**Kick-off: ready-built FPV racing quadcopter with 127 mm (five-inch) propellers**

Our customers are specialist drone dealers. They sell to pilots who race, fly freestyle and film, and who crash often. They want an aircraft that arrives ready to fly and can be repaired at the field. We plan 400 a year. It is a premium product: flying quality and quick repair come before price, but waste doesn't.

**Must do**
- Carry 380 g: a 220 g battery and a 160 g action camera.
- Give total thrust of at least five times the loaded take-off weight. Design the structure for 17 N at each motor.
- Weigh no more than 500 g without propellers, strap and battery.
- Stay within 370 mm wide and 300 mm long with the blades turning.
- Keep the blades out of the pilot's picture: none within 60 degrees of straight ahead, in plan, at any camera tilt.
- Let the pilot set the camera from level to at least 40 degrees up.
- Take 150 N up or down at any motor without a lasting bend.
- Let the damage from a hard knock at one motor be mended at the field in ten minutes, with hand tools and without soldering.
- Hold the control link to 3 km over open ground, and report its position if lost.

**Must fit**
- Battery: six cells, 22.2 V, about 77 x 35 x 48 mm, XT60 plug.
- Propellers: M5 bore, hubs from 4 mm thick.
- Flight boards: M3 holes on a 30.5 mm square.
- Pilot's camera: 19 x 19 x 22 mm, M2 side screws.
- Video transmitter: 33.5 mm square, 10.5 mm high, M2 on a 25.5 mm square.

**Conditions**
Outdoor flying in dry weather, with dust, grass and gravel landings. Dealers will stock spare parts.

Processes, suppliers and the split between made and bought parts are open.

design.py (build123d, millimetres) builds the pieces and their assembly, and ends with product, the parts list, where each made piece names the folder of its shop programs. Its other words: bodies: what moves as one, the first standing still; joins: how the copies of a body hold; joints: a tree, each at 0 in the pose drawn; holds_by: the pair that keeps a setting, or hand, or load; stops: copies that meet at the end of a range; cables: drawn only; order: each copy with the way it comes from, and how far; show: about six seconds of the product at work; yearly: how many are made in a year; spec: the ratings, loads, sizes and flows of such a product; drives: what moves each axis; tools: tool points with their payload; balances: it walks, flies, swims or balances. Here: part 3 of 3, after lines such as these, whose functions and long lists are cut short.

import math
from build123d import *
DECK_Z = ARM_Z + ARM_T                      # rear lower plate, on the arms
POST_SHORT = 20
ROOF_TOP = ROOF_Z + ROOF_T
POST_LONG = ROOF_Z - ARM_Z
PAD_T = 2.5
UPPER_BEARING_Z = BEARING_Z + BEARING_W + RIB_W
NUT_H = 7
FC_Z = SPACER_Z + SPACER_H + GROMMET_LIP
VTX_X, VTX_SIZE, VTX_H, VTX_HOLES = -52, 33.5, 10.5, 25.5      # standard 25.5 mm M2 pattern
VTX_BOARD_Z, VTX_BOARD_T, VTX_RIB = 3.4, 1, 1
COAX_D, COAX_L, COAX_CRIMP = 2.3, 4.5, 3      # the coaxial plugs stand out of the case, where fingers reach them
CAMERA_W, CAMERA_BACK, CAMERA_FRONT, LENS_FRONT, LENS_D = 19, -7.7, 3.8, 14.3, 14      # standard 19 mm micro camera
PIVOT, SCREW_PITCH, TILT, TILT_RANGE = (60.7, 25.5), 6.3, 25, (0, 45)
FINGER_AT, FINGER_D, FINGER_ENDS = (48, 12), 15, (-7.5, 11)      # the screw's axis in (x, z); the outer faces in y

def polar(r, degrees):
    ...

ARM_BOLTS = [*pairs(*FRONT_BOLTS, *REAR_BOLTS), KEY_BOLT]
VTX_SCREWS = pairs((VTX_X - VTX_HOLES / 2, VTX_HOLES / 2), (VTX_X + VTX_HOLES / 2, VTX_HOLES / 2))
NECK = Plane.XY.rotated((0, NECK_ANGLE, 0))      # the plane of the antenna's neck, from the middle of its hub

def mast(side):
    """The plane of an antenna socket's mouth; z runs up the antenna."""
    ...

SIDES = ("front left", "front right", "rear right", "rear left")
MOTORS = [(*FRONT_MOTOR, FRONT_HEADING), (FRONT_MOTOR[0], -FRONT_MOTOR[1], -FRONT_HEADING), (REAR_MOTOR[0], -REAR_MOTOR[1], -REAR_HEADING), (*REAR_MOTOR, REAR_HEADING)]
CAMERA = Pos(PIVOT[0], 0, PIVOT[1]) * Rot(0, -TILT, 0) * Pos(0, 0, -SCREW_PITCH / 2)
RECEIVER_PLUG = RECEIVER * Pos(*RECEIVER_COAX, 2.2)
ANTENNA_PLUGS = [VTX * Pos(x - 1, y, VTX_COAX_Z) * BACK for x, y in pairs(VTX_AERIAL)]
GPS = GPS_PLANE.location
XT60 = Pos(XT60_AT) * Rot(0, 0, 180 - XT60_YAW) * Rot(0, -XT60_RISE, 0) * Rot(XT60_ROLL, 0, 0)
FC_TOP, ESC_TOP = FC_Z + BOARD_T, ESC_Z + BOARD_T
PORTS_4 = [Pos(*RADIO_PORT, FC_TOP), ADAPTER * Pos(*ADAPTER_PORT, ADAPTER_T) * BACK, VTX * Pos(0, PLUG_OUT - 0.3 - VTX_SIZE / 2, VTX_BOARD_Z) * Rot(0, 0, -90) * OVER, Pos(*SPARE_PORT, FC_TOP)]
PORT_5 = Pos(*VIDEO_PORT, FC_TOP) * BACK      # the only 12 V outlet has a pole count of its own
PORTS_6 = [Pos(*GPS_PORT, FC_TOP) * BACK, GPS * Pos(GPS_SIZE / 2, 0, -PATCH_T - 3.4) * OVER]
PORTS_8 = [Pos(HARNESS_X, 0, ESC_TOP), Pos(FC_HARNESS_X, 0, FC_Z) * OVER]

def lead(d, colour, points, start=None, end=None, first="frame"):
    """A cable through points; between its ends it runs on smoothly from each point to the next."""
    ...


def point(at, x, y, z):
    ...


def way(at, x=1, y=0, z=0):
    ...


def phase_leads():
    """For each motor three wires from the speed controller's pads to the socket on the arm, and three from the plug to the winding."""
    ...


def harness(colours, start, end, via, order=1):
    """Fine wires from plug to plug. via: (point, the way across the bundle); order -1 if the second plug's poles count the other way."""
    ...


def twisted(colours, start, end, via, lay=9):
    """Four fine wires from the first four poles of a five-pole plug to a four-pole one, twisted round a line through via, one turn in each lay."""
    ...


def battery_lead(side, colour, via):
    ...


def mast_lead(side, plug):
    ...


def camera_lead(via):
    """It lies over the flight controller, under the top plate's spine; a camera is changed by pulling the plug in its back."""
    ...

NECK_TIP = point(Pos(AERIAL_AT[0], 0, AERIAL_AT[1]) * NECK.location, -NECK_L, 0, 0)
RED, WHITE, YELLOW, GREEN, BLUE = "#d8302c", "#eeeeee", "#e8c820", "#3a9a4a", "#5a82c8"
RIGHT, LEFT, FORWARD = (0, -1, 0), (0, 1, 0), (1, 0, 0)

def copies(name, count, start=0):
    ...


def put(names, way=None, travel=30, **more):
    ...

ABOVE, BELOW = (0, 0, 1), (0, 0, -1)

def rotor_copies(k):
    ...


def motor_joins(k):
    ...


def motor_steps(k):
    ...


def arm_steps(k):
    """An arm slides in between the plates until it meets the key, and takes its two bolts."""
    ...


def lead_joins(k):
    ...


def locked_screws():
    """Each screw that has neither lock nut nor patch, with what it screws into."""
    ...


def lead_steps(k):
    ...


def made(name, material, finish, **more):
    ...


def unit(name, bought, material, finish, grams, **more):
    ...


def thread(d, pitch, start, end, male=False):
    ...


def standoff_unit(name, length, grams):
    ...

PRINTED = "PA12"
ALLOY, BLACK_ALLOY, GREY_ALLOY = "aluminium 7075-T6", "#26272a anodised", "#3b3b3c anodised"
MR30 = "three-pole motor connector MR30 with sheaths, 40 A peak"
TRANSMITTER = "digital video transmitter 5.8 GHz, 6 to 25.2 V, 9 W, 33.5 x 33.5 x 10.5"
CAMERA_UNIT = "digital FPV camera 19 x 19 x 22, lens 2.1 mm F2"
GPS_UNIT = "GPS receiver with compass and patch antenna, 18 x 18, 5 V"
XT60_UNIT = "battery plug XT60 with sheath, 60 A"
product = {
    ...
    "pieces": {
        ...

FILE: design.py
        **made("Left insert", PRINTED, "black plastic"), **made("Right insert", PRINTED, "black plastic"), **made("Nose bumper", PRINTED, "black plastic"),
        **made("Antenna mount", PRINTED, "black plastic"), **made("GPS mount", PRINTED, "black plastic"), **made("Receiver tray", PRINTED, "black plastic"),
        **made("Action camera mount", PRINTED, "black plastic"),
        **made("Motor base", ALLOY, BLACK_ALLOY), **made("Bell", ALLOY, BLACK_ALLOY), **made("Spider", ALLOY, "#f0504a anodised"),
        **made("Flux ring", "mild steel S235", "blackened steel"),
        **made("Shaft", "alloy steel 42CrMo4", "nickel"),
        **made("Speed controller", "FR4", "black plastic"), **made("Flight controller", "FR4", "black plastic"), **made("Receiver adapter", "FR4", "black plastic"),
        **standoff_unit("Short standoff", POST_SHORT, 0.9), **standoff_unit("Long standoff", POST_LONG, 1.4),
        **unit("Stack spacer", "knurled aluminium spacer M3 x 4, plain, outside 6.5", ALLOY, BLACK_ALLOY, 0.26),
        **unit("Stator core", "stator core 2406, 12 slots, bore 11: interlocked 0.2 mm silicon steel, epoxy coated 0.15 mm, tested at 500 V", "electrical steel", "#4a5238 paint", 9.3),
        **unit("Winding", "enamelled copper wire 0.57 mm, class 200: twelve coils of 10 turns in delta, 1850 rpm/V, ends in heat-shrink sleeves", "copper", "copper", 6.5),
        **unit("Magnet", "arc magnet N52SH, 7 x 4.7 x 1.13, nickel plated", "neodymium", "nickel", 0.28),
        "Bearing outer ring": {"bought": "BEARING 684"}, "Bearing inner ring": {"bought": "BEARING 684"},
        **unit("Balancing putty", "two-part epoxy resin, filled, for balancing", "resin", "white plastic", 0.01),
        **unit("Shaft shim", "brass shim washer 4 x 6.5, picked from 0.2 to 0.7 thick", "brass", "brass", 0.05),
        "Shaft O-ring": {"bought": "ORING 4x1"}, "Shaft washer": {"bought": "ISO7089 M2.5"}, "Shaft screw": {"bought": "ISO7380 M2.5x5"},
        **unit("Propeller nut", "flanged nylon-insert lock nut M5, DIN 6926", "steel", "blackened steel", 2.2, threads=[thread(5, 0.8, (0, 0, 0), (0, 0, NUT_H - 0.4))]),
        "Press nut": {"bought": "CLINCH M3"},      # the hardened grade, for sheet to 90 HRB; pressed in after anodising
        **{name: {"bought": size, "finish": "blackened steel"} for name, size in (
            ("Arm bolt", "ISO7380 M3x12"), ("Frame screw", "ISO7380 M3x8"), ("Cheek screw", "ISO7380 M3x8"), ("Nose screw", "ISO7380 M3x10"), ("Mount screw", "ISO7380 M3x10"), ("Motor screw", "ISO7380 M3x10"), ("Stack bolt", "ISO10642 M3x22"),
            ("Stack lock nut", "ISO10511 M3"), ("Stack nut", "ISO4032 M3"), ("Transmitter screw", "ISO4762 M2x5"))},
        **unit("Camera screw", "socket cap screw M2 x 8 with a thread lock patch, to ISO 4762", "stainless steel", "stainless steel", 0.3, threads=[thread(2, 0.4, (0, 0, 0), (0, 0, -8), male=True)]),
        **unit("Action camera screw", "socket cap screw M5 x 20, to ISO 4762", "steel", "blackened steel", 4.6, threads=[thread(5, 0.8, (0, 0, 0), (0, 0, -20), male=True)]),
        **unit("Action camera nut", "nylon-insert lock nut M5, DIN 985", "steel", "blackened steel", 1.2, threads=[thread(5, 0.8, (0, 0, 0), (0, 0, 5))]),
        **unit("Grommet", "silicone damping grommet M3, for a 4 mm hole in a 1.6 mm board", "silicone", "black rubber", 0.07),
        **unit("Lead sleeve", "heat-shrink sleeve 6 mm, 8 long", "rubber", "black rubber", 0.05),
        **unit("Motor plug", MR30, "PA6 and brass", "#45484b plastic", 0.9), **unit("Motor socket", MR30, "PA6 and brass", "#45484b plastic", 0.8),
        **unit("Motor coupler", MR30, "PA6 and brass", "#3b3e42 plastic", 2), **unit("Plug sheath", MR30, "PA6", "#5d6266 plastic", 0.2),
        **{name: {"bought": "cloth adhesive tape 8 mm", "material": "fabric", "finish": "#232426 rubber", "grams": 0.1} for name in ("Outer tape", "Front tape", "Rear tape")},
        **unit("Capacitor", "low-ESR electrolytic capacitor 560 uF 35 V, 8 x 20, legs in PTFE sleeves", "aluminium", "black plastic", 1.7),
        **unit("Capacitor bond", "neutral-cure silicone adhesive", "silicone", "black rubber", 0.05),
        **unit("USB socket", "USB-C socket, 16 pins, surface mount", "stainless steel", "stainless steel", 0.5),
        **{f"{word}-pole {half}": {"bought": f"JST SH {half}, {poles} poles, 1 A", "material": "PA6 and brass", "finish": finish, "grams": round(0.025 * poles, 2)}
           for word, poles in (("Four", 4), ("Five", 5), ("Six", 6), ("Eight", 8)) for half, finish in (("socket", "#ddd5b5 plastic"), ("plug", "white plastic"))},
        **unit("Video transmitter", TRANSMITTER, "aluminium", "#1f2022 paint", 10.4, threads=[thread(2, 0.4, (x - VTX_X, y, 0), (x - VTX_X, y, VTX_BOARD_Z)) for x, y in VTX_SCREWS]),
        **unit("Transmitter board", TRANSMITTER, "FR4", "#55683f plastic", 5),
        **unit("Receiver socket", "keyed pin socket 1 x 4, 2.0 mm pitch, surface mount", "PA6", "black plastic", 0.1),
        **unit("Receiver", "long-range radio receiver 868 MHz, 11 x 18, 5 V", "FR4", "#1c1e20 plastic", 0.9),
        **unit("Receiver pad", "double-sided foam tape 10 x 7.5 x 3.5", "foam", "black rubber", 0.04),
        **unit("Receiver plug", "U.FL coaxial plug, on the antenna's lead", "brass", "brass", 0.03),
        **unit("Antenna plug", "straight miniature coaxial plug, on the antenna's lead", "brass", "brass", 0.1),
        **unit("Camera plug", "right-angle miniature coaxial plug, on the camera's lead", "brass", "nickel", 0.15),
        **unit("Camera", CAMERA_UNIT, "aluminium", "#1c1d1f paint", 6.9, threads=[thread(2, 0.4, (0, side * CAMERA_W / 2, z), (0, side * (CAMERA_W / 2 - 3.5), z)) for side in (1, -1) for z in (SCREW_PITCH / 2, -SCREW_PITCH / 2)]),
        **unit("Camera lens", CAMERA_UNIT, "glass", "#3a4450 plastic", 0.3),
        **unit("Receiver antenna", "T dipole antenna 868 MHz, 152 mm", "TPE", "black rubber", 3.4),
        **unit("Video antenna", "video antenna 5.8 GHz, left-hand circular, 45 mm", "ABS", "#222426 plastic", 2),
        **unit("GPS receiver", GPS_UNIT, "FR4", "#24465a plastic", 3), **unit("GPS patch", GPS_UNIT, "ceramic", "#c9a273 plastic", 4.8), **unit("GPS electrode", GPS_UNIT, "silver", "#e6e6e8 paint", 0.1),
        **unit("Battery plug", XT60_UNIT, "PA6", "#f2c230 plastic", 1.5), **unit("Battery plug sheath", XT60_UNIT, "PA6", "#3c3f43 plastic", 0.8), **unit("Battery plug pin", XT60_UNIT, "brass", "brass", 1.2),
    },
    "bodies": {"frame": ["Front plate-1"], **{f"{side} rotor": rotor_copies(k) for k, side in enumerate(SIDES)}, "camera": ["Camera-1", "Camera lens-1", "Camera plug-1", *copies("Camera screw", 4)]},

    "joins": [
        *[join for k in range(4) for join in motor_joins(k) + lead_joins(k)],
        *[[nut, "Rear plate-1", "press"] for nut in copies("Press nut", len(ARM_BOLTS))],
        *[[screw, into, "glue"] for screw, into in locked_screws()],      # medium thread lock, which a key undoes
        ["Battery pad-1", "Top plate-1", "glue"],
        ["Action camera nut-1", "Action camera mount-1", "glue"],      # so that it stays in while the camera is off
        *[[part, "Speed controller-1", "solder"] for part in ("Capacitor-1", "Eight-pole socket-1")],
        *[[part, "Flight controller-1", "solder"] for part in ("USB socket-1", "Four-pole socket-1", "Four-pole socket-4", "Five-pole socket-1", "Six-pole socket-1", "Eight-pole socket-2")],
        *[[part, "Receiver adapter-1", "solder"] for part in ("Four-pole socket-2", "Receiver socket-1")],
        ["Four-pole socket-3", "Transmitter board-1", "solder"], ["Six-pole socket-2", "GPS receiver-1", "solder"],      # these two come fitted on their units
        *[[f"{word}-pole plug-{n + 1}", f"{word}-pole socket-{n + 1}", "press"] for word, count in (("Four", 3), ("Five", 1), ("Six", 2), ("Eight", 2)) for n in range(count)],      # plugged by hand, and held by friction
        ["Receiver-1", "Receiver socket-1", "press"], ["Receiver pad-1", "Receiver-1", "glue"], ["Receiver pad-1", "Receiver adapter-1", "glue"],
        ["Receiver plug-1", "Receiver-1", "press"], ["Camera plug-1", "Camera-1", "press"], *[[plug, "Transmitter board-1", "press"] for plug in ("Camera plug-2", *copies("Antenna plug", 2))],
        ["Capacitor bond-1", "Capacitor-1", "glue"], ["Capacitor bond-1", "Speed controller-1", "glue"], ["Camera lens-1", "Camera-1", "glue"],
        ["Receiver adapter-1", "Receiver tray-1", "glue"], ["GPS receiver-1", "GPS mount-1", "glue"],      # double-sided tape, which peels off
        *[["Receiver tray-1", post, "press"] for post in copies("Long standoff", 2)],
        *[[mount, post, "press"] for mount in ("GPS mount-1", "Antenna mount-1") for post in ("Short standoff-1", "Short standoff-3")],
        *[[antenna, "Antenna mount-1", "press"] for antenna in copies("Video antenna", 2)],
        ["Receiver antenna-1", "Nose bumper-1", "snap"],
    ],
    "joints": [
        *[{"name": side, "type": "hinge", "on": "frame", "moves": f"{side} rotor", "at": [x, y, DECK_Z + UPPER_BEARING_Z], "axis": [0, 0, 1]} for side, (x, y, _) in zip(SIDES, MOTORS)],
        {"name": "camera tilt", "type": "hinge", "on": "frame", "moves": "camera", "at": [PIVOT[0], 0, PIVOT[1]], "axis": [0, -1, 0], "range": [t - TILT for t in TILT_RANGE], "holds_by": ["Camera screw-4", "Right insert-1"]},
    ],
    "stops": [{"joint": "camera tilt", "at": t - TILT, "between": ["Camera screw-4", "Right insert-1"]} for t in TILT_RANGE],
    # 5.2 mN m an ampere: 20 A lasting, 40 A peak; 41,070 rpm unloaded at 22.2 V
    "drives": [{"joint": side, "by": [f"Winding-{k + 1}", f"Flux ring-{k + 1}"], "rated": 0.1, "peak": 0.2, "speed": 41070 * 6, "brake": False} for k, side in enumerate(SIDES)],
    "tools": [{"on": "Battery pad-1", "at": [-31, 0, ROOF_TOP + PAD_T], "payload_kg": 0.22},      # a 220 g battery, slid back, and a 160 g action camera
              {"on": "Action camera mount-1", "at": [FINGER_AT[0], 0, ROOF_TOP + FINGER_AT[1] + FINGER_D / 2], "payload_kg": 0.16}],
    "balances": True,
    # Battery rail, 22.2 V (25.2 full), 26 A in mean flight and 160 A in bursts: XT60 and two 12 AWG leads to the speed controller, with 560 uF across them.
    #   Braking lifts it to 31 V: each board has a 28 V suppressor, and the converters take 60 V. Shunts in the minus lead measure the current; the flight controller shows it, with the charge used, and holds it to 60 A after two seconds above that.
    #   Each motor, 40 A peak: one 55 A bridge of the speed controller, three 20 AWG wires through an MR30 pair. The bridges brake the rotors and sense their back-EMF: no brakes, no encoders.
    # Eight-wire harness from the speed controller to the flight controller: battery rail (0.7 A at most), two grounds, the current signal, and four throttle signals that carry the speeds back.
    # 12 V, 0.75 A, from the flight controller: video transmitter, four wires with its serial link, from a five-pole socket unlike the 5 V ones; it feeds the camera through the coaxial cable.
    # 5 V, 0.5 A, from the flight controller: receiver, four wires to its adapter; GPS and compass, six wires. 3.3 V: processor, gyro, barometer, log memory.
    # Stop: the radio's arming switch or a lost link shuts all bridges; pulling the XT60 isolates. There is no fuse and no switch.
    "cables": [
        battery_lead(1, "#f07a28", [(-27.6, 4.4, 27.1), (-37, 6, 29.5), (-52, 6.8, 30.1), (-70, 3.2, 33.4), (-88, 0.3, 40), (-98, -0.6, 45.3)]),
        battery_lead(-1, "#1e1f21", [(-27.6, -2.2, 27.1), (-37, 0, 29.5), (-52, 1.5, 30.1), (-70, -1.4, 33.4), (-88, -4, 40.4), (-98, -5.3, 46.6)]),
        *phase_leads(),
        *harness((RED, "black", "black", YELLOW, *[WHITE] * 4), PORTS_8[0], PORTS_8[1], [*[((27 + x, 0, (ESC_TOP + FC_Z) / 2 + z), LEFT) for x, z in (polar(2.5, a) for a in range(-90, 91, 45))], ((22, 0, FC_Z - 1.5), LEFT)], -1),
        *harness((RED, "black", YELLOW, BLUE), PORTS_4[0], PORTS_4[1], [((32, 3, 31), LEFT), ((40.3, -1.5, 25), LEFT), ((36, 1, 19.8), LEFT), ((30.4, 3.5, 18.4), LEFT), ((28.4, 4.7, 15), LEFT), ((30.9, 5.4, 12.1), LEFT)], -1),
        *twisted((RED, WHITE, YELLOW, "black"), PORT_5, PORTS_4[2], [(-26, -4.7, 33), (-34, -5, 33), (-45, -5.8, 31), (-52.5, -11.5, 29.1), (-52.5, -17.8, 26.8), (-52, -20.2, 21.3)]),
        *harness((RED, "black", YELLOW, WHITE, GREEN, BLUE), PORTS_6[0], PORTS_6[1], [((-30, 5, 34), RIGHT), ((-45, 1, 34.3), RIGHT), ((-58, -6, 33), RIGHT), ((-69, -9, 28.5), RIGHT), ((-75, -8.6, 23), RIGHT), ((-80, -5, 21.8), RIGHT), ((-85.5, -1, 21), RIGHT)], 1),
        camera_lead([(46, -0.3, 31.3), (38, -0.5, 33.6), (22, 0, 33.6), (-12, -0.2, 33.6), (-20, -0.3, 32.6), (-26.5, -4, 30.6), (-32, -8.2, 28.6)]),
        *[mast_lead(side, plug) for side, plug in zip((1, -1), ANTENNA_PLUGS)],
        lead(1.1, "black", [NECK_TIP, (79.5, -2, 11.6), (73, -5.5, 9), (64, -9, 8.9), (58.5, -10.2, 10.7), (54.8, -11.8, 13.4), (51.4, -11.4, 15.3), point(RECEIVER_PLUG, 0, -COAX_CRIMP, -0.2)], (-1, 0, 0.5), LEFT),
    ],
    "order": [
        put("Front plate-1"), put("Arm key-1", ABOVE),
        {"group": "rear plate", "steps": [put("Rear plate-1"), put(copies("Stack bolt", 4), BELOW), put(copies("Stack lock nut", 4), ABOVE), put(copies("Press nut", len(ARM_BOLTS)), ABOVE)]},
        put("@rear plate", ABOVE), put(f"Arm bolt-{len(ARM_BOLTS)}", BELOW),      # the key's bolt stays half a turn slack until the arms are in
        *[step for k in range(4) for step in arm_steps(k)],
        put(copies("Short standoff", 4) + copies("Long standoff", 2), ABOVE), put(copies("Frame screw", 6, 4), BELOW),
        *[step for k in range(4) for step in motor_steps(k)],
        {"group": "speed controller", "steps": [put("Speed controller-1"), put("Eight-pole socket-1", ABOVE), put("Capacitor-1", BELOW), put("Capacitor bond-1", in_place="poured"),
                                                put(copies("Grommet", 4), ABOVE), put("Eight-pole plug-1", (1, 0, 0))]},
        put("@speed controller", ABOVE),
        *[step for k in range(4) for step in lead_steps(k)],
        put(copies("Stack spacer", 4), ABOVE),
        {"group": "flight controller", "steps": [put("Flight controller-1"), put(["USB socket-1", "Four-pole socket-1", "Four-pole socket-4", "Five-pole socket-1", "Six-pole socket-1"], ABOVE), put("Eight-pole socket-2", BELOW),
                                                 put(copies("Grommet", 4, 4), ABOVE), put("Eight-pole plug-2", (1, 0, 0))]},
        put("@flight controller", ABOVE), put(copies("Stack nut", 4), ABOVE),
        {"group": "transmitter", "steps": [put(["Video transmitter-1", "Transmitter board-1"]), put("Four-pole socket-3", BELOW), put("Camera plug-2", FORWARD, 10)]},
        put("@transmitter", ABOVE), put(copies("Transmitter screw", 4), BELOW), put("Four-pole plug-3", RIGHT), put(["Five-pole plug-1", "Six-pole plug-1"], (-1, 0, 0), 10),
        {"group": "receiver", "steps": [put("Receiver adapter-1"), put(["Four-pole socket-2", "Receiver socket-1"], ABOVE), put("Receiver pad-1", ABOVE), put("Receiver-1", ABOVE),
                                        put("Receiver plug-1", ABOVE), put("Four-pole plug-2", (-1, 0, 0))]},
        put("Receiver tray-1", ABOVE, 35), put("@receiver", ABOVE, 35), put("Four-pole plug-1", (1, 0, 0), 10),
        {"group": "camera", "steps": [put(["Camera-1", "Camera lens-1"]), put("Left insert-1", LEFT), put("Right insert-1", RIGHT),
                                      put(copies("Camera screw", 2), LEFT), put(copies("Camera screw", 2, 2), RIGHT), put("Left cheek-1", LEFT), put("Right cheek-1", RIGHT)]},
        put("@camera", (1, 0, 0), 50), put(copies("Cheek screw", 2), BELOW), put("Camera plug-1", path=[way(CAMERA, -8), (0, 0, 25)]), put("Nose bumper-1", BELOW), put(copies("Nose screw", 2), BELOW),
        put("Receiver antenna-1", tuple(NECK.x_dir), 20),
        {"group": "GPS", "steps": [put(["GPS receiver-1", "GPS patch-1", "GPS electrode-1"]), put("Six-pole socket-2", way(GPS, 0, 0, -1)), put("Six-pole plug-2", way(GPS))]},
        put("GPS mount-1", ABOVE), put("@GPS", way(GPS, 0, 0, 1)), put("Antenna mount-1", ABOVE),
        *[put(f"Video antenna-{n}", tuple(mast(side).z_dir), 20) for n, side in ((1, 1), (2, -1))], put(copies("Antenna plug", 2), (-1, 0, 0), 6),
        put(["Battery plug-1", "Battery plug sheath-1", *copies("Battery plug pin", 2)], way(XT60)),      # it comes on its leads with the speed controller, and is laid over the bridge here
        put("Top plate-1", ABOVE), put(copies("Frame screw", 4), ABOVE),
        {"group": "action camera mount", "steps": [put("Action camera mount-1"), put("Action camera nut-1", LEFT), put("Action camera screw-1", RIGHT)]},
        put("@action camera mount", ABOVE), put(copies("Mount screw", 4), ABOVE), put("Battery pad-1", ABOVE), put(copies("Propeller nut", 4), ABOVE),
    ],
    "show": [
        {"move": {"camera tilt": TILT_RANGE[0] - TILT}, "seconds": 0.7}, {"move": {"camera tilt": TILT_RANGE[1] - TILT}, "seconds": 0.9}, {"move": {"camera tilt": 0}, "seconds": 0.5},
        *[{"move": {side: hand * 360 * n for side, hand, n in zip(SIDES, (-1, 1, -1, 1), turns)}, "seconds": 1.4, "steady": True} for turns in ((2, 2, 2, 2), (4, 4, 5, 5), (6, 7, 8, 7))],
    ],
    "spec": {"grams": 458,
             "volts": 22.2, "mates": [["Rear plate-1", "holes 30.5"]],
             "loads": [{"on": f"Shaft-{n + 1}", "newtons": 17, "way": list(ABOVE)} for n in (0, 3)]},      # full thrust, on a front and a rear arm
}
